# Caged toy quadcopter for indoor beginners

**Who it is for**
- Children from 8 years up who fly for the first time, in living rooms.
- We supply a large toy brand that reopens our price every year. This is a cheap product: each gram, piece and minute of assembly must earn its place.

**What it must do**
- Fly 9 minutes on a charge, from a 3.7 V supply, at about 9 W on average.
- Lift at least 1.5 times its own weight at nominal voltage, so that a beginner can catch a fall.
- Hit a flat wall, ceiling or floor at any angle without a blade touching it.
- Survive a 1.5 m drop onto a hard floor.
- Answer the brand's existing 2.4 GHz handset at 40 m.
- Show front from back in flight, also in dim light.

**Looks**
- A small jet seen from above, in two contrasting colours.

**Size and mass**
- At most 210 x 210 mm and 100 mm high, to fit the shelf box.
- Flying mass: 56 g.

**Use at home**
- Battery and propellers are changed by hand, without tools.
- The battery charges from USB, outside the craft.

**Standards**
- EN 71-1 and EN 62115.

**Volume and making**
- 100,000 a year.
- We mould and assemble plastic toys; electronics are bought in or placed by a partner.
- Our moulds may have one side slide at most.
- We have no paint line.

# The design

## What 9 minutes and 56 g ask for

The bought motors, cell and plugs already come to about 32 g. With thin mouldings I reckon on 64 g, an estimate still to be weighed. I size everything for 64 g, so each rotor carries 16 g in a hover.

A 380 mAh cell at 3.7 V holds 1.41 Wh. At 9 W that is 9.4 minutes, with hardly any reserve: a low-cell stop that leaves more than 4% of the charge brings it under 9, and the cell must grow to cover that. Rotor size therefore comes first.

Ideal hover power per rotor is T^1.5/√(2ρA). For 0.157 N and a 70 mm propeller it is 0.65 W. It rises as the diameter falls, so 55 mm propellers would raise the 9 W to about 11.5 W and cut the flight to 7.4 minutes.

The other load cases are full throttle, a stalled rotor, and the drop: 0.064 kg x 9.81 x 1.5 m = 0.94 J.

## Choices that set the layout

| Question | Chosen | Alternative | Why it loses |
|---|---|---|---|
| Rotor | 70 mm | 55 mm | 7.4 minutes |
| Guard | level ring and upright hoop | duct, 84 mm across, 12 mm high, 1 mm wall | 3.6 g each against 1.2 g for ring and hoop, and open to the ceiling |
| Drive | propeller on the motor shaft | geared motor | four gear pairs, shafts and bearings more |
| Hoops | separate, snapped on | moulded with the frame | full upright circles facing two ways need more than one slide |
| Second colour | five black fittings | masked paint | no paint line |

The rotor axes lie 71 mm from the centre on the diagonals, 100.4 mm apart. With rings 86 mm across, the craft is 186 mm square. Short bows tie neighbouring rings together.

## Keeping a flat wall off the blades

Ring and hoop are both 1.6 mm rods curved to a radius of 42.2 mm. The worst surface is a plane at 45° that touches both. It lies 42.2 x 0.707 + 0.8 = 30.6 mm from the rotor's centre. The blade tip, 34.9 mm out and 6.5 mm up, reaches (34.9 + 6.5) x 0.707 = 29.3 mm. That leaves 1.3 mm at rest, so a hard hit that bends the rods may use it up.

Each hoop snaps onto its ring at both sides, between collars. A clip on a C-shaped spring under the motor holds its foot, so landings load the hoop, its ring and the spring, not the motor. S-shaped spokes let the ring give inward.

## Motor torque and heat

I choose a coreless 8.5 x 20 mm motor: 33,000 rpm free, 0.7 ohm, rated 1.5 mN m at 1.5 A. Its constant is 3.7 V / 3,456 rad/s = 1.07 mN m/A.

- **Hover:** about 0.9 A gives 1.0 mN m, inside the rating. Winding heat is 0.9² x 0.7 = 0.6 W.
- **Full throttle:** 1.6 A gives 1.7 mN m. With 0.1 ohm in the common supply and 0.1 ohm in each branch, 3.7 - 0.64 - 1.28 = 1.78 V is left, which means about 15,800 rpm.
- **Lift:** if the hover takes 12,000 rpm, full throttle lifts 16 x (15.8/12)² = 28 g a rotor.

Full throttle is over the motor's rating and makes 1.8 W of heat, so it is for short climbs. How long the winding bears it has to be worked out, and the controller must cut back by then. A weaker motor would save mass but exceed its rating sooner. The controller's program, which isn't in the model yet, must limit a stalled motor to 3 A, about 3 mN m and 6.3 W of heat, and stop all four after 0.3 s.

The motor's bronze sleeves carry the 0.27 N of thrust. Four ribs in the frame's cap, 0.2 mm tight on the can, hold it against the torque. A perforated cage below cools it and stops it from dropping.

## One frame, with the wires inside

Tray, arms, motor caps, rings and bows are one PA6 moulding. The arms are channels 4.2 mm wide and 4.4 mm deep, open below. At the window nearest the root only two walls of about 0.7 mm remain, with a section modulus of 4.5 mm³. Full thrust gives 0.27 N x 47 mm / 4.5 mm³ = 3 MPa there, against a yield of about 40 MPa for moist PA6. Flight is easy; crashes are the real load, and the stress that the drop puts on these walls must be worked out before release.

Each motor's two leads leave the can's foot, climb a duct on the cage and run in the arm's channel, pressed between tabs. They end in a keyed plug under the board. The blades pass 2.8 mm above the arms.

The 56 x 37 mm board is located by two pins and held by two screws. It carries the controller, gyroscope and radio, with a 31 mm quarter-wave aerial. Red propellers and lamps mark the front, blue ones the rear.

## A battery that a child can change

The cell slides from behind into a holder under the frame. Foam at the front presses it back against a hook. The side walls stop 6 to 7 mm short of the cell's end, so fingers can pinch it. A screwed hatch would need a tool.

The cell's keyed plug is rated for 9 A and 15 A peak. Four motors draw 6.4 A at full throttle, and 4.2 V / 1.2 ohm x 4 = 14 A if all stall on a full cell.

## Pieces

| Piece | Material | Process | What the process asks |
|---|---|---|---|
| Frame | PA6 | injection moulding | shut-offs lean 4°; central sprue drilled out |
| Motor cage (4) | PA6 | injection moulding | parts in the spring's plane; one slide cores cup and duct |
| Hoop (4) | PA6 | injection moulding | moulded flat, clip bores along the draw |
| Canopy | ABS | injection moulding | 1 mm walls, wings 1.1 mm |
| Cockpit, nose, tail, two intakes | ABS | injection moulding | gates out of sight, except at the intakes' lips |
| Cell holder | PA6 | injection moulding | one slide between catch and stop |
| Cell pad | EVA foam | die cutting | flat outline |
| Propellers (4) | PP | injection moulding | sprue on the hub fills both blades alike |
| Board | FR4 | etched and placed | 0.8 mm, two layers |

Nylon goes where pieces snap and bend. ABS goes where they are seen and cemented.

## Assembly and service

1. Push the motors up into their caps, lead colours at the right corners, and snap on the cages.
2. Screw down the board, plug in the motors from below and check each direction.
3. Cement the black fittings to the canopy and lower it over the board.
4. Fit the holder with its pad and drive four screws from below. All six screws in the craft are 1.7 x 6 mm.
5. Press on the propellers, snap on the hoops, slide in the cell and plug it in.

Pips under the anticlockwise propellers and under the outer ends of their arms show which belong together.

## Check against the brief

| Target | Result | Verdict |
|---|---|---|
| 9 minutes, 9 W, 3.7 V | 9.4 minutes from the full 1.41 Wh, without grilles | missed with grilles on this cell; to be tested with the larger one |
| Lift 1.5 x weight | 4 x 28 / 64 = 1.75, without grilles | to be tested with grilles and larger cell, as it rests on the assumed hover speed |
| No blade contact | 1.3 mm at rest | to be tested in hits |
| 1.5 m drop | 0.94 J, stress not worked out | not shown; thicker arm walls if the sum asks for them, then to be tested |
| Handset at 40 m | quarter-wave aerial | to be tested |
| Front from back | red and blue propellers; lamps that shine downward | met by day; dim light to be tested |
| Jet in two colours, no paint | white canopy, black fittings | met |
| 210 x 210 x 100 mm | 186 x 186 x 87 mm | met |
| 56 g | about 64 g, without grilles | missed by about 15%, and by more with grilles and larger cell |
| Changes by hand | cell by catch, with 3.5 N on its tab, and friction-fit plug; propellers pushed on | catch met; pull of plug and propellers to be tested |
| USB charging outside | cell and plug come out; the USB lead is still to be chosen | to be tested |
| EN 71-1, EN 62115 | a finger reaches the rotors | open until grilles and closer spokes are drawn, then to be tested |
| One slide at most | cage and holder have one | met |
| Cheap at 100,000 a year | | not costed |

I accept these weak spots:

- The four motors weigh 19.6 g, a large share of a craft that misses its mass target.
- A broken ring means a new frame.
- At full throttle more than half of the cell's voltage is lost in resistance.

Two points I can't accept:

- A finger or a table edge can still reach a rotor from above, and a finger also from below. A grille that rises from each ring over the blades and comes off by hand, with closer spokes below, must shut out a child's finger and keep a slanting wall further from the blades. Hover power grows with mass^1.5, so 9 minutes allow only 64 x (9.4/9)^(2/3) - 64 = 2 g for them, less than one more ring a rotor: a larger cell and holder must come too. Lift leaves 4 x 27.7 / 1.5 - 64 = 10 g for everything added, less what the grilles' drag takes, which has to be worked out.
- The craft is 8 g over its target even without grilles. Motors, cell and plugs leave 56 - 32 = 24 g for the rest and I see no cheap cure, so I ask the brand: may it weigh 64 g plus the grilles, spokes and larger cell?

The model that follows doesn't have these changes yet:

- grilles and spokes, with the larger cell and its holder: no release without them
- the controller's program, with its current limit, stall stop and cut-back from full throttle: no release without it
- arm walls, thicker if the drop asks for it: no release before that stress is worked out
- mass: no release before the brand's answer

design.py (build123d, millimetres) builds the pieces and their assembly, and ends with product, the parts list, where each made piece names the folder of its shop programs. Its other words: bodies: what moves as one, the first standing still; joins: how the copies of a body hold; joints: a tree, each at 0 in the pose drawn; cables: drawn only; order: each copy with the way it comes from, and how far; show: about six seconds of the product at work; yearly: how many are made in a year; spec: the ratings, loads, sizes and flows of such a product; aside: pushed off its place meanwhile; drives: what moves each axis; balances: it walks, flies, swims or balances. Part 1 of 2:

FILE: design.py
"""The body's pieces are drawn with x toward the tail and z = 0 in the plane of the guard rings.
A rotor's pieces are drawn about its axis, with x outward along the arm and the same z."""
import math
from functools import cache

from build123d import *


# ---- Layout
ARM = 71                                    # centre to rotor axis
CORNERS = {"front right": 135, "front left": 225, "rear left": 315, "rear right": 45}
HEADING = 45                                # the tail's direction on the floor
BLADES = 90                                 # the blades' direction on the floor
TURNS = dict(zip(CORNERS, (-1, 1, -1, 1)))  # 1: anticlockwise from above
DRAFT, SHUT_OFF = 0.7, 4                    # on walls, and where steel of the mould shuts on steel
GAP = 0.05                                  # cement line
PLAY = 0.2                                  # between mouldings: twice their tolerance

# ---- Guard: rings, spokes and bows
RING_R, RING_D = 42.2, 1.6
SMALL_R, SMALL_D = 14.3, 1.5
SPOKES, SPOKE_D = 3, 1.4
BOW_R, BOW_D = 12.5, 1.4
CLIP_D, CLIP_L, CLIP_BORE, CLIP_MOUTH = 4.4, 4.4, RING_D + PLAY, 1.2
CLIP_RELIEF, CLIP_PAD = 2.8, 0.6            # the back is thinned to spring, beside a pad for the rod
COLLAR_AT, COLLAR_T = 2.4, 1.5              # inner face from the clip's middle; length
STAND = RING_R + CLIP_D / 2                 # floor to ring plane

# ---- Arms and motor caps
DECK, KEEL = 0.9, -3.5                      # top and underside of the arms
ARM_W, CHANNEL_W, ARM_ROOT, ARM_ROOF = 4.2, 2.6, 22.8, -0.1
STRAP = (-0.45, 0.55)                       # underside and top
WINDOW_AT, WINDOW_L, WINDOW_PITCH, WINDOWS = 8.7, 6.4, 11.8, 4
TAB_L, TAB_GAP, TAB_T = 3, 0.8, 0.8         # the leads are pressed straight in between a pair of tabs under each window
CAP_D, CAP_BORE, CAP_ROOF, CAP_FOOT, CAP_HOLE = 10.6, 9, -0.1, -9, 3.2
LUG_W, LUG_OUT, LUG_TOP = 2.2, 6, -4.2      # a square barb of 0.45 strains the loop by 2.2%
RIB_W, RIB_GRIP = 1.2, 0.2                  # crush ribs, and how tight they are on the can
PIP_D, PIP_H, PIP_AT = 1.4, 0.6, 9          # pips under the anticlockwise propellers and their arms show which belong together

# ---- Motor: 8.5 x 20 coreless with a 1 mm shaft and leads of AWG 26
CAN_D, CAN_L, SHAFT_D, SHAFT_TOP, LEAD_D = 8.5, 20, 1, 6.4, 0.9
CAN_FOOT = CAP_ROOF - CAN_L

# ---- Motor cage
CAGE_FOOT, CAGE_FOOT_D, CAGE_WALL, CAGE_FLOOR = -26, 10.1, 0.7, -25.1     # its bore centres it on the can, with 0.3 of play
VENT_TOP, VENT_H, VENT_PITCH, VENTS, VENT_X = -10.3, 3.5, 4.7, 3, (0.9, 3.5)
DUCT_OUT, DUCT_W, DUCT_BORE = 6.4, 3.6, 2.1
DUCT_TOP = KEEL - PLAY
LOOP_IN, LOOP_T, LOOP_W, LOOP_TOP = 5.55, 0.8, 4.4, -2.8
LOOP_NIB = 0.7                              # a fingernail lifts the loop by it
LEDGE_IN, OUTLET_D = 2.9, 5.4               # ledges under the can, and the cooling air's way out through the floor
SPRING_AT, SPRING_R, SPRING_D = (2.3, -33.6), 8.7, 1.5

# ---- Propeller, 70 x 36: radius, half chord, rise from trailing to leading edge, height, thickness
HUB_D, HUB_FOOT, HUB_TOP = 4.4, 2.6, 7.2
HUB_BORE, HUB_GRIP = 1.2, 0.08              # three flats in the bore grip the shaft and centre it; about 20 N pulls it off
BLADE = [(1, 1.6, 2.4, 5.5, 1.2), (4.5, 2.8, 2.9, 5.5, 1.2), (9, 3.9, 3.3, 5.6, 1.1), (14, 4.6, 3.3, 5.6, 1), (20, 4.8, 2.8, 5.7, 1),
         (26, 4.5, 2, 5.8, 0.9), (31, 3.9, 1.4, 5.9, 0.9), (33.6, 3.3, 1.1, 5.9, 0.8), (34.8, 2.3, 0.8, 5.9, 0.8)]
BLADE_EDGE, CAMBER = 0.5, 0.1

# ---- Canopy
WALL, WING_WALL = 1, 1.1                    # the melt crosses the flat wings first
FIN_WALL, CORNER_R = 1.05, WALL / 2         # the tip fins' wall, and the radius in the corners between walls
FUSELAGE = [(-73, 1.6, 7), (-67, 3.4, 9.1), (-60, 4.9, 11.2), (-45, 7.1, 14.5), (-30, 9.3, 17.3), (-15, 10.9, 19.2), (0, 11.6, 19.9),
            (20, 11.1, 19.2), (39, 9.3, 17.4), (55, 7.6, 14.4), (67, 5.6, 11.4), (75, 3.2, 8.9)]          # x, half width, height
FIN = [(-4, 49.9, 6.5, 9.3), (0, 49.7, 6.4, 8.7), (5, 49, 5.4, 7.3), (10, 48.2, 3.9, 5.2), (14.3, 47.8, 1.6, 2.6)]   # x, y, half width, height
WING = [(0, 8.6, 0.01, 1.6), (11, 8.2, 0.01, 1.8), (20, 7.1, 0.05, 2.5), (28, 6.4, 0.1, 3), (36, 6.3, 0.16, 3), (44, 6.6, 0.27, 3), (52, 7.4, 0.36, 3)]   # y, height, fall, camber
WING_X, WING_SPAN, WING_DRAFT = (-47, 41), 49, 1.1
LEADING, TRAILING = (-51.5, 56.3, 50.8), (51.2, 49, 43.7)     # scallops round the rotors: x, y, radius
NOSE_SEAT, TAIL_SEAT, TAIL_START = 6, 8, 36
TAIL_LEAN = 0.25                            # the step for the tail leans back as the tail's front edge does
RIM = [(-90, NOSE_SEAT), (-57, NOSE_SEAT), (-52, 2.3), (-52, DECK), (21, DECK), (TAIL_START, 4.8), (TAIL_START + TAIL_LEAN, TAIL_SEAT), (90, TAIL_SEAT)]
COCKPIT = [(-59, 0.5), (-52, 2.6), (-44, 4.2), (-32, 5.9), (-19, 7.3), (-5, 8.2), (-1.5, 6.6), (13, 6.6), (20.5, 4), (31, 3), (39, 1.2)]
PANE = [(-43.8, 5), (-43, 3.2), (-30.5, 4.4), (-12.3, 6.2), (-9.5, 4.9), (14, 4.9), (15, 7)]
PANEL_LINE = [(18.6, 9.8), (23.4, 7.5), (39.4, 5.3), (43, 3), (58.7, 1.8), (65, 4.6)]
FLANK_LINES = [[(43.2, 4), (57, 3.5)], [(42.2, 5.8), (55.6, 5.3)]]
SADDLE_W, SADDLE_TOP, SADDLE_FOOT, SADDLE_R = 12, 2.2, -6.7, 2.5     # the skirt comes down astride each arm
ARCH_R, ARCH_Z = 3.2, -1.3
DIMPLE_AT, DIMPLE_PITCH, DIMPLE_SLANT, DIMPLE_R, DIMPLE_DEEP = (22.6, 9.7), (1.8, 1.25), 1.1, 0.7, 0.2     # x and z
GROOVE_W, GROOVE_DEEP, PANE_DEEP = 0.4, 0.25, 0.2
PEGS, PEG_D = [(-26, 10.4), (16, 13)], 1.8  # x and top of the webs that carry the cockpit
WEB_H, WEB_BOSS_D = 2.2, 4.2
GATE_LUG_T, GATE_LUG_W = 1, 1.6             # a lug under the cockpit's rear tip takes the gate, in free air below the canopy's wall
GATE_LUG_TOP, GATE_LUG_FOOT, GATE_SLOT_L = 17, 13, 4    # and the slot in the seat that it passes
TONGUE_Y, TONGUE_W, TONGUE_TOP = 41, 4, 2.6     # the intake's tongue in the wing's wall

# ---- Black fittings
NOSE = [(-82.8, 1, 1.6, 0.6, 2.2), (-72, 4, 4.6, 3.1, 6.9), (-60.4, 6.4, 5.6, 5.1, 8.4), (-57, 6.6, 4.6, 5.7, 6), (-52, 6.5, 1.7, 6.2, 2.3)]   # x, half width, shoulder, top's half width, top
NOSE_STEPS, NOSE_STEP = 5, (1.6, 0.85)
CHIN_AT, CHIN_FOOT = -76.6, -0.5             # the stud under its tip
TAIL = [(TAIL_START, 8.8, 8.2), (47, 7.6, 6.7), (58, 5.9, 5), (66, 4.3, 3.5), (73, 2.7, 2), (77, 1.3, 0.9)]     # x, half width at rim and at floor
TAIL_FLOOR = 3.9
INTAKE_RIBS = [(31.4, 5.2), (33.2, 4.3)]    # y and top
INTAKE = [(29.6, -9, 6.4, -8.4, 7), (36.8, -9.3, 3.1, -5, 7), (45.6, -7.8, 2.8, -2.1, 7.1), (49.2, -7.3, 2.7, -1.5, 8.7),
          (53.2, -3.7, 2.3, -1.3, 7.2), (55.9, -1.5, 1.7, -1.2, 2.4)]     # y, lip's x and z, top's x and z

# ---- Screws for plastic, 1.7 mm
SCREW_D, SCREW_L, PILOT, CLEAR, HEAD_D, BOSS_D = 1.7, 6, 1.35, 1.9, 3.2, 3.6
END_SCREW, WING_SCREW, BOARD_SCREW = 61, 21, 16             # from the centre
EYE_D, EYE_SEAT, CUP_FLOOR = 5.6, -0.1, DECK + 1

# ---- Tray and board
TRAY_FLOOR, TRAY_RIM, TRAY_WALL = -2.8, -0.9, 0.8
TRAY_FRONT, TRAY_REAR = -22, 25.6
TRAY_SIDE = [(19, 11.4), (9.5, 17.2), (3.2, 24.2)]          # from well to wing screw, alike in front and behind
SPRUE_HOLE = 4                              # where the sprue is drilled out
POST_RIB = 0.8                              # ties each of the board's screw posts to the wells' walls
END_WINDOW = [(8.8, 0), (14, 5.2), (17.6, 5.2), (17.6, -5.2), (14, -5.2)]       # between the rails
SIDE_WINDOW = [(0.6, 9.4), (7.8, 16.6), (3.6, 21.2), (2.6, 18), (2.6, 13.6), (0.6, 12.8)]       # beside the screw posts
CORNER_WINDOW = [(15.8, 7.2), (20.6, 7.2), (18.6, 10)]
WELL_W, WELL_WALL, WELL_END = 8.6, 1.2, 0.9     # a well under each arm's root takes the motor's plug; its walls run through to the opposite arm
WELL_RISE, WELL_ROOF = 18.2, 20             # beyond the board the walls rise to a roof, which carries the arm
BOARD_Y, BOARD_CORNER, BOARD_T, BOARD_Z, BOARD_HOLE = 15.4, 18.2, 0.8, -0.3, 2.1
BOARD_EAR = [(1.8, 18.6), (2.8, 17.6), (2.8, 16.2), (3.6, BOARD_Y)]     # half of the ear round a screw
BOARD_PINS, PIN_D, PIN_HOLE, PIN_POST = [(-19.8, -4.4), (21.5, 4.6)], 1.9, 2.2, 3.2
AERIAL_PAD, PAD_HOLE = (-15.6, -4.6), 0.6
LAMPS = [(-25, 6.3), (-25, -6.3), (27.2, 6.3), (27.2, -6.3)]    # chip LEDs under the board, red in front and blue behind
SWITCH_AT = -24.5
TAB_ENDS, TAB_HALF = (-26.9, 29.1), 8       # the board's tabs bring the switch and the lamps out beyond the tray
AERIAL_L, AERIAL_RISE, AERIAL_BEND, AERIAL_HEADING = 31, 4.5, 2.5, 170      # a quarter wave at 2.4 GHz
BOARD_TOP = BOARD_Z + BOARD_T

# ---- Plugs: length, width and height of the socket, and of its mouth
PICOLOCK, MOTOR_PITCH, MOTOR_GRIP = (7.6, 7.95, 2, (5.6, 6.4, 1.4)), 2, 2.2      # Molex Pico-Lock 2.0, under the board
MOTOR_SOCKET_AT = 7.2                       # its row of pins, from the centre
BT2, SUPPLY_PITCH, SUPPLY_GRIP = (8, 6.4, 4, (4, 5, 2.8)), 2.2, 7                # BT2.0 battery plug, on a free lead behind the cell
PIGTAIL_D, PIGTAIL_END, PIGTAIL_ROLL = 1.6, (36, 3.9, -3.5), 50                   # silicone wire of AWG 22
SUPPLY_PADS, SUPPLY_HOLE = [(17.5, -1.8), (17.5, 1.8)], 1.4                      # plus and minus

# ---- Cell and holder
POUCH_L, PROTECTION_L, CELL_W, CELL_T, CELL_FOOT = 40, 2.5, 20, 7.5, -13         # pouch 752040, with its protection board taped on the end
CELL_PLAY, CELL_SWELL = 0.3, 0.5            # at each side, and above
CELL_LEADS = 6.5                            # from the middle, so that a finger reaches the catch
BAY_FRONT, BAY_MOUTH, BAY_R = -20.6, 18, 1  # the side walls end early, so that the cell's end can be pinched
BAY_WALL, BAY_END = 0.7, 0.8                # floor and sides; the front wall, which takes a crash
FLARE_L, FLARE = 2.6, 30                    # lead-in of the side walls
EAR_L, EAR_T = 20, 1
PAD_W, PAD_H, PAD_T, PAD_SQUEEZE = 18, 7, 4, 1.2    # the foam takes a crash, and holds the cell against the catch with 4 N
RAIL_AT, RAIL_W, RAIL_RAMP = 6.3, 0.8, 4    # rails under the tray roof the cell, and ramp in at 20 degrees
CATCH_L, CATCH_W, CATCH_T, CATCH_H, CATCH_SLOT = 13.5, 13, 1.4, 1.8, 1     # 3.5 N on its tab frees the cell, with a strain of 1.2%
CATCH_LAND, CATCH_RAMP, CATCH_TAB = 0.6, 3.4, 6.2   # behind the hook's face
CATCH_ROOT = 4                              # a band of the floor, as thick as the tongue, ties it to the side walls
STOP_L, STOP_T, STOP_GAP = 4, 1.2, 2.2      # a bridge under the hook ends its travel
CELL_L, CELL_FRONT, CELL_ROOF = POUCH_L + PROTECTION_L, BAY_FRONT + PAD_T - PAD_SQUEEZE, CELL_FOOT + CELL_T + CELL_SWELL
CELL_END, BAY_FOOT = CELL_FRONT + CELL_L, CELL_FOOT - BAY_WALL

UP = (Align.CENTER, Align.CENTER, Align.MIN)
DOWN = (Align.CENTER, Align.CENTER, Align.MAX)
SIDES = (1, -1)


def polar(radius, angle):
    return radius * math.cos(math.radians(angle)), radius * math.sin(math.radians(angle))


def both_sides(half):
    """A whole outline from its half at +y."""
    return [(x, -y) for x, y in half] + half[::-1]


def prism(outline, z0, z1, taper=0):
    with BuildPart() as p:
        with BuildSketch(Plane.XY.offset(z0)):
            Polygon(*outline, align=None)
        extrude(amount=abs(z1 - z0), dir=(0, 0, math.copysign(1, z1 - z0)), taper=taper)
    return p.part


def slab(profile, half):
    """A side view (x, z), drawn out to both sides."""
    with BuildPart() as p:
        with BuildSketch(Plane.XZ):
            Polygon(*profile, align=None)
        extrude(amount=half, both=True)
    return p.part


def block(x0, x1, y0, y1, z0, z1):
    return Solid.make_box(abs(x1 - x0), abs(y1 - y0), abs(z1 - z0), Plane((min(x0, x1), min(y0, y1), min(z0, z1))))


def wedge(x, half, z0, z1, reach):
    """A block across y, 2 x half long at z0, whose ends lean out upward as a mould's shut-off needs."""
    top = half + (z1 - z0) * math.tan(math.radians(SHUT_OFF))
    return slab([(x - half, z0), (x + half, z0), (x + top, z1), (x - top, z1)], reach)


def post(x, y, d, z0, z1, draft=DRAFT):
    """A round boss or hole of diameter d at z0 that narrows toward z1."""
    high, plane = abs(z1 - z0), Plane((x, y, z0), z_dir=(0, 0, z1 - z0))
    if not draft:
        return Solid.make_cylinder(d / 2, high, plane)
    return Solid.make_cone(d / 2, d / 2 - high * math.tan(math.radians(draft)), high, plane)


def turned(profile):
    """A profile (radius, z) revolved about z."""
    with BuildPart() as p:
        with BuildSketch(Plane.XZ):
            Polygon(*profile, align=None)
        revolve(axis=Axis.Z)
    return p.part


def rod(centre, radius, d, start=0, arc=360):
    """A round rod bent to an arc in the xy plane."""
    with BuildPart() as p:
        with BuildSketch(Plane.XZ):
            with Locations((radius, 0)):
                Circle(d / 2)
        revolve(axis=Axis.Z, revolution_arc=arc)
    return p.part.moved(Pos(*centre) * Rot(0, 0, start))


def collars():
    """The two collars that keep a clip in place, on a ring where it crosses +y."""
    one = turned([(0, 0), (CLIP_D / 2 - 0.3, 0.1), (CLIP_D / 2, 0.4), (CLIP_D / 2, 0.7), (CLIP_D / 2 - 0.5, 1), (1.05, COLLAR_T - 0.2), (0, COLLAR_T)])
    return [one.moved(Rot(0, 0, -side * math.degrees(COLLAR_AT / RING_R)) * Pos(0, RING_R) * Rot(0, 90 * side, 0)) for side in SIDES]


def clip_body():
    r, h = CLIP_D / 2, CLIP_L / 2
    return turned([(0, -h), (r - 0.35, -h), (r - 0.03, 0.3 - h), (r, 0), (r - 0.03, h - 0.3), (r - 0.35, h), (0, h)])


def clip_slot():
    """A clip's bore along z and its mouth toward +x, with a lead-in."""
    m = CLIP_MOUTH / 2
    with BuildPart() as p:
        with BuildSketch():
            Circle(CLIP_RELIEF / 2)
            Rectangle(CLIP_D, CLIP_D, align=(Align.MIN, Align.CENTER), mode=Mode.SUBTRACT)
            Rectangle(CLIP_D, CLIP_PAD, mode=Mode.SUBTRACT)
            Circle(CLIP_BORE / 2)
            Polygon(*both_sides([(0, m), (1.1, m), (2.5, m + 0.55)]), align=None)
        extrude(amount=CLIP_L / 2 + 0.1, both=True)
    return p.part


# ======================================================================== frame
def window_places():
    return [-WINDOW_AT - k * WINDOW_PITCH for k in range(WINDOWS)]


def arm_window(x, z0):
    """A window in the arm's roof, cut down to z0."""
    sides = prism(both_sides([(x - WINDOW_L, CHANNEL_W / 2 + 0.1), (x + WINDOW_L, CHANNEL_W / 2 + 0.1)]), DECK + 0.1, z0, DRAFT)
    return sides & wedge(x, WINDOW_L / 2 - (DECK - z0) * math.tan(math.radians(SHUT_OFF)), z0, DECK + 0.1, ARM_W)


def lug_flanks():
    """The room between the flanks of a cap's lugs, which narrows downward."""
    return wedge(0, LUG_W / 2 - 0.2, LUG_TOP - 3, DECK, CAP_D)


@cache
def guard():
    """Ring, small ring and wavy spokes about one rotor."""
    bend = (RING_R - SMALL_R) / 4
    with BuildPart() as p:
        add(rod((0, 0), RING_R, RING_D, 60))
        add(rod((0, 0), SMALL_R, SMALL_D, 180))
        with PolarLocations(0, SPOKES):
            add(rod((SMALL_R + bend, 0), bend, SPOKE_D, 0, 180))
            add(rod((RING_R - bend, 0), bend, SPOKE_D, 180, 180))
        with PolarLocations(0, 2):
            add(collars())
    return p.part


@cache
def arm():
    """One arm with its motor cap and guard, about the rotor's axis."""
    root, half, r = ARM_ROOT - ARM, ARM_W / 2, CAP_D / 2
    with BuildPart() as lugs:                                                   # for the cage's loops
        with BuildSketch(Plane.YZ):
            Polygon((r - 0.4, 0), (r + 0.03, 0), (r + 0.1, LUG_TOP), (LUG_OUT, LUG_TOP), (LUG_OUT, LUG_TOP - 0.6), (r - 0.4, LUG_TOP - 2.6), align=None)
            mirror(about=Plane.YZ)
        extrude(amount=LUG_W, both=True)
        add(lug_flanks(), mode=Mode.INTERSECT)
    with BuildPart() as tabs:
        with BuildSketch(Plane.YZ):
            Polygon((TAB_GAP / 2 + 0.4, KEEL), (half - 0.4, KEEL), (half - 0.4, KEEL + TAB_T), (TAB_GAP / 2, KEEL + TAB_T), (TAB_GAP / 2, KEEL + 0.4), align=None)
            mirror(about=Plane.YZ)
        extrude(amount=TAB_L / 2, both=True)
    with BuildPart() as p:
        add(guard())
        with BuildSketch(Plane.YZ.offset(root)):
            Polygon((-half + 0.05, KEEL), (half - 0.05, KEEL), (half, 0), (half - 0.02, DECK), (0.02 - half, DECK), (-half, 0), align=None)
        extrude(amount=-root)
        add(block(0, SMALL_R - 0.1, -half, half, *STRAP))                       # strap to the small ring
        add(turned([(0, CAP_FOOT), (r - 0.1, CAP_FOOT), (r, 0), (r - 0.02, DECK - 0.3), (r - 0.3, DECK), (0, DECK)]))
        add(lugs.part)
        add(post(0, 0, CAP_BORE, CAP_FOOT, CAP_ROOF), mode=Mode.SUBTRACT)
        for angle in (45, 135, 225, 315):
            grip = (CAN_D - RIB_GRIP) / 2
            add(slab([(grip, CAP_ROOF + 0.2), (grip, CAP_FOOT + 1), (CAP_BORE / 2 + 0.2, CAP_FOOT + 0.1), (CAP_BORE / 2 + 0.2, CAP_ROOF + 0.2)], RIB_W / 2), rotation=(0, 0, angle))
        add(post(0, 0, CAP_HOLE, CAP_ROOF, DECK, 0), mode=Mode.SUBTRACT)
        # wire channel, open below, and its slot through the cap
        add(prism(both_sides([(root - 1, CHANNEL_W / 2), (-r - 0.2, CHANNEL_W / 2)]), KEEL, ARM_ROOF, DRAFT), mode=Mode.SUBTRACT)
        add(prism(both_sides([(-r - 0.6, DUCT_BORE / 2 + 0.1), (1 - CAN_D / 2, DUCT_BORE / 2 + 0.1)]), CAP_FOOT, CAP_ROOF, DRAFT), mode=Mode.SUBTRACT)
        for x in window_places():
            add(arm_window(x, KEEL + TAB_T), mode=Mode.SUBTRACT)
            add(tabs.part.moved(Pos(x, 0, 0)))
    return p.part


def tray_outline(inset=0):
    half = [(TRAY_FRONT, TAB_HALF), *[(-x, y) for x, y in TRAY_SIDE], *TRAY_SIDE[::-1], (TRAY_REAR, TAB_HALF - 1)]
    with BuildSketch() as s:
        Polygon(*both_sides(half), align=None)
        if inset:
            offset(amount=-inset, kind=Kind.INTERSECTION)
    return s.sketch


@cache
def tray():
    """The middle of the frame: board posts, a well for each motor's plug, and the cell's roof."""
    w, end, mouth = WELL_W / 2, ARM_ROOT + WELL_END, MOTOR_SOCKET_AT + PICOLOCK[0]
    with BuildPart() as p:
        extrude(tray_outline().moved(Pos(0, 0, KEEL)), amount=TRAY_RIM - KEEL, dir=(0, 0, 1))
        extrude(tray_outline(TRAY_WALL).moved(Pos(0, 0, TRAY_FLOOR)), amount=3, dir=(0, 0, 1), mode=Mode.SUBTRACT)
        with PolarLocations(0, 4, start_angle=45):
            add(slab([(0, KEEL), (end, KEEL), (end, DECK), (WELL_ROOF, DECK), (WELL_RISE, TRAY_RIM), (0, TRAY_RIM)], w + WELL_WALL) - block(0, WELL_ROOF, -w, w, TRAY_FLOOR, DECK))
            add(block(mouth, ARM_ROOT, -w, w, KEEL, ARM_ROOF), mode=Mode.SUBTRACT)
            add(block(ARM_ROOT, end, -CHANNEL_W / 2 - 0.05, CHANNEL_W / 2 + 0.05, KEEL, ARM_ROOF), mode=Mode.SUBTRACT)
        for x, y in board_screws():
            add(post(x, y, BOSS_D + 0.4, TRAY_FLOOR, BOARD_Z))
            add(post(x, y, BOSS_D, KEEL, KEEL - 2.2))                           # also locates the cell holder
            add(post(x, y, PILOT, BOARD_Z, KEEL - 2.2, 0), mode=Mode.SUBTRACT)
        for x, y in BOARD_PINS:
            add(post(x, y, PIN_POST, TRAY_FLOOR, BOARD_Z))
            add(turned([(0, BOARD_Z), (PIN_D / 2, BOARD_Z), (PIN_D / 2, BOARD_TOP), (PIN_D / 2 - 0.3, BOARD_TOP + 0.5), (0, BOARD_TOP + 0.5)]).moved(Pos(x, y, 0)))
            add(post(x, y, PIN_POST / 2, KEEL, TRAY_RIM - 0.4), mode=Mode.SUBTRACT)
        add(block(TRAY_REAR - TRAY_WALL, TRAY_REAR, -w, w, TRAY_RIM, BOARD_Z))  # its notches keep the pigtail from flexing at the pads
        for x, y in SUPPLY_PADS:
            add(block(TRAY_REAR - 1, TRAY_REAR, y - PIGTAIL_D / 2, y + PIGTAIL_D / 2, BOARD_Z - PIGTAIL_D, BOARD_Z), mode=Mode.SUBTRACT)
        for side in SIDES:
            rail = [(CELL_FRONT, KEEL), (CELL_FRONT + 0.2, CELL_ROOF), (TRAY_REAR - RAIL_RAMP, CELL_ROOF), (TRAY_REAR, KEEL)]
            add(slab(rail, RAIL_W / 2).moved(Pos(0, side * RAIL_AT, 0)))
            add(post(0, side * WING_SCREW, CLEAR, KEEL, TRAY_FLOOR, 0), mode=Mode.SUBTRACT)
            add(block(-POST_RIB / 2, POST_RIB / 2, side * (w + 2 * WELL_WALL), side * (BOARD_SCREW - PILOT), TRAY_FLOOR, TRAY_RIM))
            windows = [END_WINDOW] + [[(x, y * way) for x, y in outline] for outline in (SIDE_WINDOW, CORNER_WINDOW) for way in SIDES]
            add([prism([(side * x, y) for x, y in outline], KEEL, TRAY_FLOOR) for outline in windows], mode=Mode.SUBTRACT)
    return p.part


@cache
def frame_as_moulded():
    half = ARM / math.sqrt(2)
    beyond = math.sqrt((RING_R + BOW_R) ** 2 - half ** 2)
    sweep_angle = math.degrees(math.atan2(half, beyond))
    with BuildPart() as p:
        add(tray())
        with PolarLocations(ARM, 4, start_angle=45):
            add(arm())
        with PolarLocations(0, 4):
            add(rod((half + beyond, 0), BOW_R, BOW_D, 180 - sweep_angle, 2 * sweep_angle))
        add([post(*polar(ARM + PIP_AT, angle), PIP_D, STRAP[0], STRAP[0] - PIP_H) for name, angle in CORNERS.items() if TURNS[name] > 0])
        for x in (-END_SCREW, END_SCREW):                                       # eyes for the nose and tail screws
            add(post(x, 0, EYE_D, -DECK, DECK, 0))
            add(post(x, 0, HEAD_D + 0.4, -DECK, EYE_SEAT, 0), mode=Mode.SUBTRACT)
            add(post(x, 0, CLEAR, EYE_SEAT, DECK, 0), mode=Mode.SUBTRACT)
    return p.part


def make_frame():
    with BuildPart() as p:
        add(frame_as_moulded())
        Hole(SPRUE_HOLE / 2)
    return p.part


# ======================================================================== rotor pieces
@cache
def make_hoop():
    """Drawn flat; its foot is at +y."""
    with BuildPart() as p:
        add(rod((0, 0), RING_R, RING_D))
        add(collars())
        with PolarLocations(RING_R, 2):
            add(clip_body())
            add(clip_slot(), rotation=(0, 0, 180), mode=Mode.SUBTRACT)
    return p.part


def cage_cone(inset, z0, z1):
    """The cage's outside, less an inset, between two heights."""
    top = CAP_D / 2 - 0.1
    radius = lambda z: top - inset + (z - CAP_FOOT) * (top - CAGE_FOOT_D / 2) / (CAP_FOOT - CAGE_FOOT)
    return Solid.make_cone(radius(z0), radius(z1), z1 - z0, Plane((0, 0, z0), x_dir=(-1, 0, 0)))


@cache
def make_cage():
    foot_clip = Pos(0, 0, -RING_R) * Rot(90, 0, 0) * Rot(0, 0, -90)
    with BuildPart() as p:
        add(block(-DUCT_OUT, -CAN_D / 2, -DUCT_W / 2, DUCT_W / 2, CAGE_FOOT, DUCT_TOP))
        add(post(0, 0, CAP_D + PLAY, CAP_FOOT, 0, 0), mode=Mode.SUBTRACT)
        add(cage_cone(0, CAGE_FOOT, CAP_FOOT))
        for side in SIDES:                                                      # loops that snap over the cap's lugs
            add(block(-LOOP_W / 2, LOOP_W / 2, side * LOOP_IN, side * (LOOP_IN + LOOP_T), VENT_TOP, LOOP_TOP))
            add(block(-LOOP_W / 2, LOOP_W / 2, side * 4, side * LOOP_IN, VENT_TOP, CAP_FOOT))
            add(block(-LUG_W / 2, LUG_W / 2, side * LOOP_IN, side * (LOOP_IN + LOOP_T + LOOP_NIB), LUG_TOP, LOOP_TOP - 0.3))
        add(block(-(LUG_W + PLAY) / 2, (LUG_W + PLAY) / 2, -8, 8, LUG_TOP - 2.6, LUG_TOP + PLAY), mode=Mode.SUBTRACT)
        add(slab([(4, -22.4), (8.3, -26.9), (7.7, -27.3), (4, -25.8)], 0.45))   # gusset of the spring
        add(rod(SPRING_AT, SPRING_R, SPRING_D, -95, 174).moved(Rot(90, 0, 0)))
        add(clip_body().moved(foot_clip))
        add(clip_slot().moved(foot_clip), mode=Mode.SUBTRACT)
        add(cage_cone(CAGE_WALL, CAGE_FLOOR, CAP_FOOT), mode=Mode.SUBTRACT)
        add(prism(both_sides([(0.7 - DUCT_OUT, DUCT_BORE / 2 + 0.1), (0, DUCT_BORE / 2 + 0.1)]), KEEL, CAGE_FLOOR, 0.55), mode=Mode.SUBTRACT)
        for angle in (90, 270):
            ledge = [(LEDGE_IN - 0.1, CAGE_FLOOR - 0.2), (4.7, CAGE_FLOOR - 0.2), (4.7, CAN_FOOT - PLAY), (LEDGE_IN, CAN_FOOT - PLAY)]
            add(slab(ledge, RIB_W / 2), rotation=(0, 0, angle))
        add(post(0, 0, OUTLET_D, CAGE_FLOOR, CAGE_FOOT), mode=Mode.SUBTRACT)
        for row in range(VENTS):
            top = VENT_TOP - row * VENT_PITCH
            for side in SIDES:
                add(block(side * VENT_X[0], side * VENT_X[1], -6, 6, top - VENT_H, top), mode=Mode.SUBTRACT)
    return p.part


def blade_line(row, hand):
    """Trailing edge, middle and leading edge of a blade's camber line; hand is 1 for anticlockwise."""
    r, half, rise, z, _ = row
    return Vector(r, -hand * half, z - rise / 2), Vector(r, 0, z + CAMBER * half), Vector(r, hand * half, z + rise / 2)


@cache
def make_propeller(hand):
    sections = []
    for row in BLADE:
        back, middle, front = blade_line(row, hand)
        edge, belly = Vector(0, 0, BLADE_EDGE / 2), Vector(0, 0, row[4] / 2)
        with BuildLine() as outline:
            ThreePointArc(back + edge, middle + belly, front + edge)
            Line(front + edge, front - edge)
            Spline(front - edge, middle - belly, back - edge)
            Line(back - edge, back + edge)
        sections.append(Face(outline.wire()))
    with BuildPart() as blade:
        loft(sections)
    r = HUB_D / 2
    with BuildPart() as p:
        add(turned([(0, HUB_FOOT), (r - 0.3, HUB_FOOT), (r, HUB_FOOT + 1.4), (r, HUB_TOP - 0.3), (r - 0.3, HUB_TOP), (0, HUB_TOP)]))
        with PolarLocations(0, 2):
            add(blade.part)
            if hand > 0:
                add(post(PIP_AT, 0, PIP_D, BLADE[2][3] + 0.3, BLADE[2][3] - 0.3 - PIP_H))
        flat = (SHAFT_D - HUB_GRIP) / 2
        with BuildSketch(Plane.XY.offset(HUB_FOOT)):
            Circle(HUB_BORE / 2)
            RegularPolygon(flat, 3, major_radius=False, mode=Mode.INTERSECT)
        extrude(amount=SHAFT_TOP - HUB_FOOT, mode=Mode.SUBTRACT)
        add(turned([(0, HUB_FOOT), (flat + 0.4, HUB_FOOT), (flat - 0.05, HUB_FOOT + 0.7), (0, HUB_FOOT + 0.7)]), mode=Mode.SUBTRACT)     # lead-in
    return p.part


def make_propeller_cw():
    return make_propeller(-1)


def make_propeller_ccw():
    return make_propeller(1)


# ======================================================================== canopy
def oval_loft(rows):
    """A smooth body through upright ellipses (x, y, half width, height)."""
    with BuildPart() as p:
        for x, y, half, high in rows:
            with BuildSketch(Plane((x, y, 0), x_dir=(0, 0, -1), z_dir=(1, 0, 0))):
                Ellipse(high, half)
        loft()
    return p.part


@cache
def fuselage(inset=0):
    rows = [(x, 0, half - inset, high - inset) for x, half, high in FUSELAGE]
    rows[0], rows[-1] = (rows[0][0] + inset, *rows[0][1:]), (rows[-1][0] - inset, *rows[-1][1:])
    return oval_loft(rows)


def scallop(which, side, inset=0, lean=1):
    """The room round a rotor that the wing's edge follows; it widens upward by the draft, or narrows with a lean of -1."""
    x, y, r = which
    flare = lean * 11 * math.tan(math.radians(WING_DRAFT if lean > 0 else DRAFT))
    return Solid.make_cone(r + inset - flare, r + inset + flare, 22, Plane((x, side * y, DECK - 11), x_dir=(math.copysign(1, x), 0, 0)))


def long_edges(body):
    """The edges above the deck that run along a wing's root or its side walls."""
    return body.edges().filter_by(lambda edge: edge.length > WING_SPAN / 2 and (edge @ 0.5).Z > DECK and abs((edge @ 0.5).Y) > WALL)


def fin(side, inset):
    """A wing's tip fin, solid. The room inside it is rounded behind its front wall."""
    wall = inset * FIN_WALL / WALL
    rows = [(x, side * y, half - wall, high - wall) for x, y, half, high in FIN]
    rows[-1] = (rows[-1][0] - inset, *rows[-1][1:])
    with BuildPart() as p:
        add(oval_loft(rows))
        add(scallop(LEADING, side, wall), mode=Mode.SUBTRACT)
        if inset == WALL:
            fillet(p.faces().filter_by(GeomType.CONE).edges(), CORNER_R)
    return p.part


@cache
def wings(inset=0):
    """Both wings with their tip fins, solid. The room inside them is rounded where the top meets the side walls."""
    reach = 50
    with BuildPart() as p:
        for y, high, fall, camber in [(-y, *rest) for y, *rest in WING[:0:-1]] + WING:
            z = high - inset * WING_WALL / WALL
            with BuildSketch(Plane.XZ.offset(-y)):
                with BuildLine():
                    top = ThreePointArc((-reach, z + fall * reach - camber), (0, z), (reach, z - fall * reach - camber))
                    Polyline(top @ 1, (reach, -20), (-reach, -20), top @ 0)
                make_face()
        loft()
        add(block(WING_X[0] + inset, WING_X[1] - inset, -WING_SPAN, WING_SPAN, -2 - inset, 30), mode=Mode.INTERSECT)
        add([scallop(which, side, inset) for which in (LEADING, TRAILING) for side in SIDES], mode=Mode.SUBTRACT)
        if inset == WALL:
            fillet(long_edges(p.part), CORNER_R)
        add([fin(side, inset) for side in SIDES])
    return p.part.solids().sort_by(SortBy.VOLUME)[-1]


@cache
def canopy_body(inset=0):
    with BuildPart() as p:
        add([fuselage(inset), wings(inset)])
        if not inset:                           # the wings' roots blend into the fuselage
            fillet(long_edges(p.part).sort_by(lambda edge: abs((edge @ 0.5).Y))[:2], CORNER_R)
    return p.part


def under_rim():
    return slab(RIM + [(RIM[-1][0], -30), (RIM[0][0], -30)], 80)


def cockpit_seat(lift=0):
    """The room that the cockpit fills: its flanks pass through the cockpit's edge at 45 degrees, as the seat of a keystone."""
    with BuildPart() as p:
        for k, (x, y) in enumerate(COCKPIT):
            half, high = fuselage_at(x)
            keel = high * math.sqrt(1 - (y / half) ** 2) - y + lift
            with BuildSketch(Plane.YZ.offset(x + lift * ((k == 0) - (k == len(COCKPIT) - 1)))):
                Polygon((0, keel), (13, keel + 13), (13, 45), (-13, 45), (-13, keel + 13), align=None)
        loft(ruled=True)
    return p.part


def strip(line, side, width):
    """An upright strip along a line in plan."""
    return prism([(x, side * (y - width / 2)) for x, y in line] + [(x + width / 2, side * (y + width / 2)) for x, y in line[::-1]], TAIL_SEAT + 0.2, 25)


def dimples():
    """Three slanting rows of three on each flank."""
    for row, k, side in [(row, k, side) for row in range(3) for k in range(3) for side in SIDES]:
        x, z = DIMPLE_AT[0] + k * DIMPLE_PITCH[0] + row * DIMPLE_SLANT, DIMPLE_AT[1] + row * DIMPLE_PITCH[1]
        point, normal = max(fuselage().find_intersection_points(Axis((x, 0, z), (0, 1, 0))), key=lambda hit: side * hit[0].Y)
        yield Solid.make_sphere(DIMPLE_R).moved(Pos(point + normal * (DIMPLE_R - DIMPLE_DEEP)) * Rot(0, 0, 90 * side))


def tongue_notch(side, play=0.1):
    return block(-8, -1.2, side * (TONGUE_Y - TONGUE_W / 2 - play), side * (TONGUE_Y + TONGUE_W / 2 + play), 0, TONGUE_TOP + play)


def gate_lug():
    """Its rear face runs on from the cockpit's end, with draft; its flanks lean as the mould's shut-off does."""
    end, high = COCKPIT[-1][0] - GAP, GATE_LUG_TOP - GATE_LUG_FOOT
    draft, lean = (high * math.tan(math.radians(angle)) for angle in (DRAFT, SHUT_OFF))
    with BuildPart() as p:
        for z, back, half in ((GATE_LUG_TOP, 0, GATE_LUG_W / 2), (GATE_LUG_FOOT, draft, GATE_LUG_W / 2 - lean)):
            with BuildSketch(Plane.XY.offset(z)):
                Polygon(*both_sides([(end - GATE_LUG_T + back, half), (end + back, half)]), align=None)
        loft(ruled=True)
    return p.part


def gate_slot():
    end, half = COCKPIT[-1][0], GATE_LUG_W / 2 + PLAY
    return block(end - GATE_SLOT_L, end, -half, half, GATE_LUG_FOOT, 25)


def arch(reach):
    """The opening round the arm on +x, from the well's roof out to reach; it widens downward."""
    flank = ARCH_R + (ARCH_Z - SADDLE_FOOT) * math.tan(math.radians(SHUT_OFF))
    with BuildPart() as p:
        with BuildSketch(Plane.YZ.offset(WELL_ROOF)):
            with BuildLine():
                top = ThreePointArc((ARCH_R, ARCH_Z), (0, ARCH_Z + ARCH_R), (-ARCH_R, ARCH_Z))
                Polyline(top @ 1, (-flank, SADDLE_FOOT), (flank, SADDLE_FOOT), top @ 0)
            make_face()
        extrude(amount=reach - WELL_ROOF)
    return p.part


def saddle(reach):
    """The outline of the skirt astride the arm on +x, drawn out to reach."""
    foot = SADDLE_W / 2 - (SADDLE_TOP - SADDLE_FOOT) * math.tan(math.radians(SHUT_OFF))
    with BuildPart() as p:
        with BuildSketch(Plane.YZ.offset(WELL_ROOF)) as s:
            Polygon((-foot, SADDLE_FOOT), (foot, SADDLE_FOOT), (SADDLE_W / 2, SADDLE_TOP), (-SADDLE_W / 2, SADDLE_TOP), align=None)
            fillet(s.vertices().group_by(Axis.Y)[0], SADDLE_R)
        extrude(amount=reach - WELL_ROOF)
    return p.part


def skirts():
    """For each arm: its turn about z, and the scallop and side whose wall it passes through."""
    return [(Rot(0, 0, angle), LEADING if "front" in name else TRAILING, 1 if "right" in name else -1) for name, angle in CORNERS.items()]


def canopy_bosses():
    # x, y, foot and the end of the hole of each screw boss
    return [(-END_SCREW, 0, CUP_FLOOR, 9.7), (END_SCREW, 0, CUP_FLOOR, 11.8), (0, WING_SCREW, TRAY_FLOOR, 5.9), (0, -WING_SCREW, TRAY_FLOOR, 5.9)]


@cache
def make_canopy():
    with BuildPart() as lines:
        add([strip(line, side, GROOVE_W) for line in (PANEL_LINE, *FLANK_LINES) for side in SIDES])
        add(fuselage(GROOVE_DEEP), mode=Mode.SUBTRACT)
    with BuildPart() as webs:
        for x, top in PEGS:
            add(slab([(x - 0.6, top - WEB_H), (x + 0.6, top - WEB_H), (x + 0.8, top + 10), (x - 0.8, top + 10)], 15))
        add(fuselage(WALL / 2), mode=Mode.INTERSECT)
        for x, top in PEGS:
            add(cockpit_seat(-0.2) & block(x - 1, x + 1, -15, 15, top, 25), mode=Mode.SUBTRACT)
            add(post(x, 0, WEB_BOSS_D, top - WEB_H, top, 0))
            add(post(x, 0, PEG_D + PLAY, top - WEB_H, top, 0), mode=Mode.SUBTRACT)
    with BuildPart() as bosses:
        for x, y, foot, end in canopy_bosses():
            add(post(x, y, BOSS_D + 0.2, end + 4, foot))
        add(canopy_body(WALL / 2) + under_rim(), mode=Mode.INTERSECT)
    with BuildPart() as p:
        add(canopy_body())
        add(canopy_body(WALL), mode=Mode.SUBTRACT)
        add([under_rim(), cockpit_seat(), gate_slot(), *(tongue_notch(side) for side in SIDES)], mode=Mode.SUBTRACT)
        add([lines.part, *dimples()], mode=Mode.SUBTRACT)
        add([webs.part, bosses.part])
        add([(turn * saddle(ARM / 2) & scallop(which, side, WALL)) - scallop(which, side) for turn, which, side in skirts()])
        add([turn * arch(ARM / 2) for turn, _, _ in skirts()], mode=Mode.SUBTRACT)
        for x, y, foot, end in canopy_bosses():
            add(post(x, y, PILOT + 0.05, foot, end, 0.5), mode=Mode.SUBTRACT)
    return p.part


@cache
def make_cockpit():
    with BuildPart() as bands:
        for side in SIDES:
            add(prism([(x, side * y) for x, y in PANE + [(PANE[-1][0], 10), (PANE[0][0], 10)]], 8.8, 25))
        add(fuselage(PANE_DEEP), mode=Mode.SUBTRACT)
    with BuildPart() as hollow:                 # the wall steps in behind the panes
        add(fuselage(WALL))
        for side in SIDES:
            add(prism([(x, side * (y - WALL)) for x, y in PANE + [(PANE[-1][0], 12), (PANE[0][0], 12)]], 0, 25), mode=Mode.SUBTRACT)
    with BuildPart() as p:
        add(fuselage())
        add(cockpit_seat(GAP), mode=Mode.INTERSECT)
        add([fuselage(PANE_DEEP + WALL), hollow.part, bands.part], mode=Mode.SUBTRACT)
        for x, top in PEGS:
            add(post(x, 0, PEG_D + 0.8, fuselage_at(x)[1] - 0.8, top))
            add(post(x, 0, PEG_D, top, top - WEB_H, 0))
        add(gate_lug())
    return p.part


def fuselage_at(x):
    """Half width and height of the fuselage at x."""
    for (x0, w0, h0), (x1, w1, h1) in zip(FUSELAGE, FUSELAGE[1:]):
        if x <= x1:
            t = (x - x0) / (x1 - x0)
            return w0 + t * (w1 - w0), h0 + t * (h1 - h0)


def nose_body(rows, foot=DECK):
    with BuildPart() as p:
        for x, half, shoulder, top_half, top in rows:
            with BuildSketch(Plane.YZ.offset(x)):
                side = [(half, foot), (half - 0.05 * (shoulder - foot), shoulder), (top_half, top)]
                Polygon(*side, *[(-y, z) for y, z in side[::-1]], align=None)
        loft(ruled=True)
    return p.part


def nose_room(more=0):
    return nose_body([(x, half + more, shoulder + more, top_half + more, top + more) for x, half, shoulder, top_half, top in
                      [(-78, 1.2, 1.5, 0.8, 1.9), (-72, 3, 4, 2.3, 4.8), (-60.4, 5.4, 4.4, 4.9, 5), (-57.4, 5.6, 4.2, 5, 4.9), (-53.6, 5.5, 1.5, 5.3, 2.1)]], DECK - 0.5 - more)


def cup(x, top):
    # The cup that stands on a frame's eye, and the room in it for the canopy's boss
    return post(x, 0, EYE_D + 0.2, top, DECK), [post(x, 0, BOSS_D + 0.4, top + 1, CUP_FLOOR), post(x, 0, CLEAR, DECK, CUP_FLOOR, 0)]


@cache
def make_nose():
    seat = [(x, half * math.sqrt(1 - (NOSE_SEAT / high) ** 2) + 0.2) for x, half, high in FUSELAGE[:4]]
    run, fall = NOSE_STEP
    stairs = [(FUSELAGE[0][0] - 0.1 - (k + j) * run, NOSE_SEAT - 0.5 - k * fall) for k in range(NOSE_STEPS) for j in (0, 1)]
    with BuildPart() as p:
        add(nose_body(NOSE))
        add(nose_room(), mode=Mode.SUBTRACT)
        add(prism(both_sides([(seat[0][0] - 0.2, seat[0][1]), *seat[1:]]), NOSE_SEAT, 12), mode=Mode.SUBTRACT)
        add(slab(stairs + [(stairs[-1][0], 12), (stairs[0][0], 12)], 5) & prism(both_sides([(stairs[-1][0], 0.35), (stairs[0][0], 2.1)]), 0, 12), mode=Mode.SUBTRACT)
        add(post(CHIN_AT, 0, BOSS_D, NOSE_SEAT, CHIN_FOOT) & (nose_room(0.2) + post(CHIN_AT, 0, 2 * BOSS_D, CHIN_FOOT, DECK, 0)))
        add(post(CHIN_AT, 0, BOSS_D / 2, CHIN_FOOT, DECK + 1), mode=Mode.SUBTRACT)
        body, holes = cup(-END_SCREW, NOSE_SEAT - 0.5)
        add(body)
        add(holes, mode=Mode.SUBTRACT)
    return p.part


def tail_body(inset=0):
    """The boat under the tail; with an inset it runs out at the front."""
    rows = [(x, rim - inset, floor - inset) for x, rim, floor in TAIL if floor - inset > 0.3]
    rows[0] = (rows[0][0] + (GAP if not inset else -inset), *rows[0][1:])
    with BuildPart() as p:
        for z, k in ((TAIL_FLOOR + inset, 2), (TAIL_SEAT, 1)):
            with BuildSketch(Plane.XY.offset(z)):
                with BuildLine():
                    right = Spline(*[(row[0], row[k]) for row in rows])
                    left = Spline(*[(row[0], -row[k]) for row in rows])
                    Line(right @ 0, left @ 0)
                    Line(right @ 1, left @ 1)
                make_face()
        loft(ruled=True)
    return p.part


def ahead_of_tail():
    """All that lies ahead of the tail, above the middle of its floor; the tail's front edge leans back as a mould's shut-off needs."""
    return wedge(0, TAIL_START + GAP, TAIL_FLOOR + WALL / 2, 20, 30)


@cache
def make_tail():
    with BuildPart() as p:
        add(tail_body())
        add([tail_body(WALL), ahead_of_tail()], mode=Mode.SUBTRACT)
        body, holes = cup(END_SCREW, TAIL_FLOOR + 0.5)
        add(body)
        add(holes, mode=Mode.SUBTRACT)
    return p.part


def intake_body(side, inset=0):
    rows = INTAKE if not inset else [[(a + b) / 2 for a, b in zip(*INTAKE[:2])], *INTAKE[1:-2]]
    with BuildPart() as p:
        for y, lip_x, lip_z, top_x, top_z in rows:
            with BuildSketch(Plane.XZ.offset(-side * y)):
                foot, drop = DECK - inset, 1.3 * inset
                Polygon((lip_x - 0.1 + inset, foot), (3, foot), (3, top_z - drop), (top_x, top_z - drop), (lip_x + inset, lip_z - 0.5 * inset), align=None)
        loft(ruled=True)
        add(scallop(LEADING, side, -GAP - inset, -1), mode=Mode.INTERSECT)
    return p.part


@cache
def make_intake(side):
    with BuildPart() as p:
        add(intake_body(side))
        add(intake_body(side, WALL), mode=Mode.SUBTRACT)
        for y, top in INTAKE_RIBS:
            add(slab([(-9.5, DECK), (-8.8, DECK), (-8.8, top), (-9.3, top - 0.3)], 0.35).moved(Pos(0, side * y, 0)))
        add(tongue_notch(side, 0) & block(-9, 0, -60, 60, DECK, 9) & scallop(LEADING, side, 1.4, -1) - scallop(LEADING, side, -0.5, -1))
    return p.part


def make_intake_right():
    return make_intake(1)


def make_intake_left():
    return make_intake(-1)


# ======================================================================== cell holder
def bay(share):
    """The room for the cell, grown by a share of its walls. Its sides flare at the mouth, and it runs on behind."""
    wall, front = share * BAY_WALL, BAY_FRONT - share * BAY_END
    half, flare = CELL_W / 2 + CELL_PLAY + wall, BAY_MOUTH - FLARE_L - wall * math.tan(math.radians(FLARE / 2))
    sections = []
    for z in (CELL_FOOT - wall, KEEL):
        lean = (z - CELL_FOOT) * math.tan(math.radians(DRAFT))
        wide = half + lean + (CELL_END - flare) * math.tan(math.radians(FLARE))
        with BuildSketch(Plane.XY.offset(z)) as s:
            Polygon(*both_sides([(front - lean, half + lean), (flare, half + lean), (CELL_END, wide)]), align=None)
            fillet(s.vertices().group_by(Axis.X)[0], BAY_R + wall + lean)
        sections.append(s.sketch)
    with BuildPart() as p:
        loft(sections, ruled=True)
    return p.part


def behind_mouth(foot):
    """All that lies behind the bay's side walls, above foot."""
    lean = lambda z: BAY_MOUTH - (z - KEEL) * math.tan(math.radians(SHUT_OFF))
    return slab([(lean(foot), foot), (60, foot), (60, 0), (lean(0), 0)], 60)


@cache
def make_holder():
    side_wall, cheek = CELL_W / 2 + CELL_PLAY + BAY_WALL / 2, CATCH_W / 2 + CATCH_SLOT
    root, under, stop = CELL_END - CATCH_L, CELL_FOOT - CATCH_T, CELL_FOOT - CATCH_T - STOP_GAP
    with BuildPart() as p:
        add(bay(1))
        ear = [(EAR_L / 2, side_wall + 1), (2.6, WING_SCREW + 2.6)]
        add(prism(both_sides([(-x, y) for x, y in ear] + ear[::-1]), KEEL - EAR_T, KEEL))
        add([bay(0), behind_mouth(BAY_FOOT)], mode=Mode.SUBTRACT)
        add(prism(both_sides([(BAY_MOUTH, side_wall + 1.5), (CELL_END, cheek + STOP_T)]), BAY_FOOT, CELL_FOOT))
        add(block(root, CELL_END, -cheek, cheek, BAY_FOOT, CELL_FOOT), mode=Mode.SUBTRACT)
        # The catch: a tongue of the floor with a square hook, a ramp and a tab for the finger
        add(slab([(root - CATCH_ROOT - 2, BAY_FOOT), (root - CATCH_ROOT, under), (root, under), (root, BAY_FOOT)], side_wall + BAY_WALL / 2))
        add(slab([(root, under), (CELL_END - STOP_L, under), (CELL_END + CATCH_TAB, under + 0.15), (CELL_END + CATCH_TAB, CELL_FOOT),
                  (CELL_END + CATCH_LAND + CATCH_RAMP, CELL_FOOT), (CELL_END + CATCH_LAND, CELL_FOOT + CATCH_H), (CELL_END, CELL_FOOT + CATCH_H),
                  (CELL_END, CELL_FOOT), (root, CELL_FOOT)], CATCH_W / 2))
        # Its stop: a bridge between two cheeks
        add(slab([(CELL_END - STOP_L, stop - STOP_T), (CELL_END, stop - STOP_T), (CELL_END, stop), (CELL_END - STOP_L, stop + 0.4)], cheek))
        for side in SIDES:
            add(slab([(root, BAY_FOOT), (root, under), (CELL_END - STOP_L, stop - STOP_T), (CELL_END, stop - STOP_T), (CELL_END, BAY_FOOT)], STOP_T / 2).moved(Pos(0, side * (cheek + STOP_T / 2), 0)))
            add(post(0, side * BOARD_SCREW, BOSS_D + PLAY, KEEL - EAR_T, KEEL, 0), mode=Mode.SUBTRACT)
            add(post(0, side * WING_SCREW, CLEAR, KEEL - EAR_T, KEEL, 0), mode=Mode.SUBTRACT)
    return p.part


def make_pad():
    with BuildPart() as p:
        with BuildSketch():
            RectangleRounded(PAD_H, PAD_W, BAY_R)
        extrude(amount=PAD_T)
    return p.part


# ======================================================================== board and bought parts
def board_outline():
    diagonal = BOARD_CORNER * math.sqrt(2)
    quarter = [*BOARD_EAR, (diagonal - BOARD_Y, BOARD_Y), (diagonal - TAB_HALF, TAB_HALF)]
    return both_sides([(TAB_ENDS[0], TAB_HALF), *[(-x, y) for x, y in quarter[::-1]], *quarter, (TAB_ENDS[1], TAB_HALF)])


def board_screws():
    return [(0, side * BOARD_SCREW) for side in SIDES]

def make_board():
    with BuildPart() as p:
        with BuildSketch():
            Polygon(*board_outline(), align=None)
            for places, d in ((board_screws(), BOARD_HOLE), (BOARD_PINS, PIN_HOLE), (SUPPLY_PADS, SUPPLY_HOLE), ([AERIAL_PAD], PAD_HOLE)):
                with Locations(*places):
                    Circle(d / 2, mode=Mode.SUBTRACT)
            with Locations((SWITCH_AT - 0.33, 0)), GridLocations(0, 3, 1, 2):   # the pegs of a C&K PCM12 switch
                Circle(0.45, mode=Mode.SUBTRACT)
        extrude(amount=BOARD_T)
    return p.part


def make_motor_can():
    with BuildPart() as p:
        r, b = CAN_D / 2, SHAFT_D / 2 + 0.02
        add(turned([(0, CAN_FOOT), (r - 0.2, CAN_FOOT), (r, CAN_FOOT + 0.2), (r, CAP_ROOF - 0.3), (r - 0.3, CAP_ROOF), (1.3, CAP_ROOF),
                    (1.3, CAP_ROOF + 0.7), (b, CAP_ROOF + 0.7), (b, CAN_FOOT + 1), (0, CAN_FOOT + 1)]))
    return p.part


def make_motor_shaft():
    with BuildPart() as p:
        with Locations((0, 0, SHAFT_TOP)):
            Cylinder(SHAFT_D / 2, SHAFT_TOP - CAN_FOOT - 1.05, align=DOWN)
    return p.part


def make_socket(front, width, height, room):
    """A socket on z = 0 with its mouth at +x; room: depth, width and height of the mouth."""
    with BuildPart() as p:
        add(block(0, front, -width / 2, width / 2, 0, height))
        with Locations((front - room[0] / 2, 0, height / 2)):
            Box(*room, mode=Mode.SUBTRACT)
        add(block(front - room[0], front, -0.5, 0.5, height / 2, height), mode=Mode.SUBTRACT)     # keyway
    return p.part


def make_plug(front, width, height, room, grip):
    with BuildPart() as p:
        with Locations((front - room[0] / 2, 0, height / 2)):
            Box(room[0], room[1] + 0.04, room[2])                                                 # friction lock
        add(block(front - room[0], front, -0.5, 0.5, height / 2, height - 0.1))                   # key
        add(block(front, front + grip, -width / 2, width / 2, (height - room[2]) / 2, height - 0.1))
    return p.part


def make_screw():
    with BuildPart() as p:
        r = SCREW_D / 2
        add(turned([(0, -SCREW_L), (0.15, -SCREW_L), (r, 1.36 - SCREW_L), (r, 0), (HEAD_D / 2, 0), (HEAD_D / 2, 0.82), (1.1, 1.41), (0, 1.41)]))
        with Locations((0, 0, 1.41)):
            Box(1.8, 0.4, 0.8, align=DOWN, mode=Mode.SUBTRACT)
            Box(0.4, 1.8, 0.8, align=DOWN, mode=Mode.SUBTRACT)
    return p.part


def make_aerial():
    """Stiff insulated wire; its bare end goes through the board."""
    run = AERIAL_L - AERIAL_RISE + AERIAL_BEND * (2 - math.pi / 2)
    with BuildPart() as p:
        with BuildLine(Plane.XZ):
            FilletPolyline((0, 0), (0, AERIAL_RISE), (run, AERIAL_RISE), radius=AERIAL_BEND)
        with BuildSketch():
            Circle(0.4)
        sweep()
        Cylinder(0.2, BOARD_T + 0.5, align=DOWN)
    return p.part


def make_cell():
    """The pack: pouch and protection board under one tape."""
    with BuildPart() as p:
        Box(CELL_L, CELL_W, CELL_T, align=(Align.MIN, Align.CENTER, Align.MIN))
        fillet(p.edges().filter_by(Axis.X), 1.2)
    return p.part


# ======================================================================== places
CRAFT = Pos(0, 0, STAND) * Rot(0, 0, HEADING)
PODS = {name: CRAFT * Rot(0, 0, angle) * Pos(ARM, 0, 0) for name, angle in CORNERS.items()}
ROTORS = {name: place * Rot(0, 0, BLADES - HEADING - CORNERS[name]) for name, place in PODS.items()}
UPRIGHT = Plane((0, 0, 0), x_dir=(0, -1, 0), z_dir=(1, 0, 0)).location
OVER = Rot(180, 0, 0)
MOTOR_SOCKETS = [pod * Pos(MOTOR_SOCKET_AT - ARM, 0, BOARD_Z) * OVER for pod in PODS.values()]
PIGTAIL = Pos(*PIGTAIL_END) * Rot(PIGTAIL_ROLL, 0, 0)
SUPPLY_SOCKET = CRAFT * PIGTAIL * Pos(0, 0, -BT2[2] / 2)
PAD_PLACE = CRAFT * Pos(BAY_FRONT, 0, CELL_FOOT) * Rot(0, 90 - DRAFT, 0) * Pos(-CELL_T / 2, 0, 0)
BODY_SCREWS = [(-END_SCREW, 0, EYE_SEAT), (END_SCREW, 0, EYE_SEAT), (0, WING_SCREW, KEEL - EAR_T), (0, -WING_SCREW, KEEL - EAR_T)]


def at(place, *point):
    return [round(v, 3) for v in (place * Pos(*point)).position]


def way(place, *direction):
    return [round(v, 4) for v in ((place * Pos(*direction)).position - place.position).normalized()]


def wire(d, colour, place, points):
    return {"d": d, "finish": f"{colour} plastic", "through": [["frame", at(place, *point), way(place, *direction)] for point, direction in points]}


def motor_wire(name, side):
    """Out of the can's foot, up the duct and along the arm to the plug; it bows down out of the well while the plug goes in.
    The plus lead, red or white, is on pin 1 of every plug."""
    y, duct, bend = side * (LEAD_D + 0.04) / 2, 1.5 - DUCT_OUT, 3 * LEAD_D
    level, plug = BOARD_Z - PICOLOCK[2] / 2, MOTOR_SOCKET_AT + PICOLOCK[0] + MOTOR_GRIP - ARM
    colour = (("red", "blue") if TURNS[name] < 0 else ("white", "black"))[side < 0]
    return wire(LEAD_D, colour, PODS[name], [
        ((duct + 2 * bend, y, CAN_FOOT), (0, 0, -1)), ((duct + bend, y, CAN_FOOT - bend), (-1, 0, 0)), ((duct, y, CAN_FOOT), (0, 0, 1)),
        ((duct, y, level - bend), (0, 0, 1)), ((duct - bend, y, level), (-1, 0, 0)), ((ARM_ROOT - ARM, y, level), (-1, 0, 0)),
        ((plug, side * MOTOR_PITCH / 2, level), (-1, 0, 0))])


def pigtail_wire(x, y):
    """From a supply pad along the board's underside, through the tray's notch, to the free socket."""
    level, aft = BOARD_Z - PIGTAIL_D / 2, (1, 0, 0)
    socket = (PIGTAIL * Pos(0, math.copysign(SUPPLY_PITCH / 2, y), 0)).position
    return wire(PIGTAIL_D, ("red", "black")[y > 0], CRAFT, [((x, y, level), aft), ((TRAY_REAR, y, level), aft), (socket, aft)])


def cell_wire(side):
    """Out of the plug, round, and forward to the cell's end."""
    y, plug, bend = side * SUPPLY_PITCH / 2, BT2[0] + SUPPLY_GRIP, 3.2 * PIGTAIL_D
    cell = (PIGTAIL.inverse() * Pos(CELL_END, CELL_LEADS + y, CELL_FOOT + CELL_T / 2)).position
    return wire(PIGTAIL_D, ("red", "black")[side > 0], CRAFT * PIGTAIL, [
        ((plug, y, 0), (1, 0, 0)), ((plug + bend, y, -bend), (0, 0, -1)), ((plug, y, -2 * bend), (-1, 0, 0)), (cell, (-1, 0, 0))])


def copies(name, count=4):
    return [f"{name}-{k + 1}" for k in range(count)]


def made(folder, material, colour, **more):
    return {"folder": folder, "material": material, "finish": f"{colour} plastic", **more}
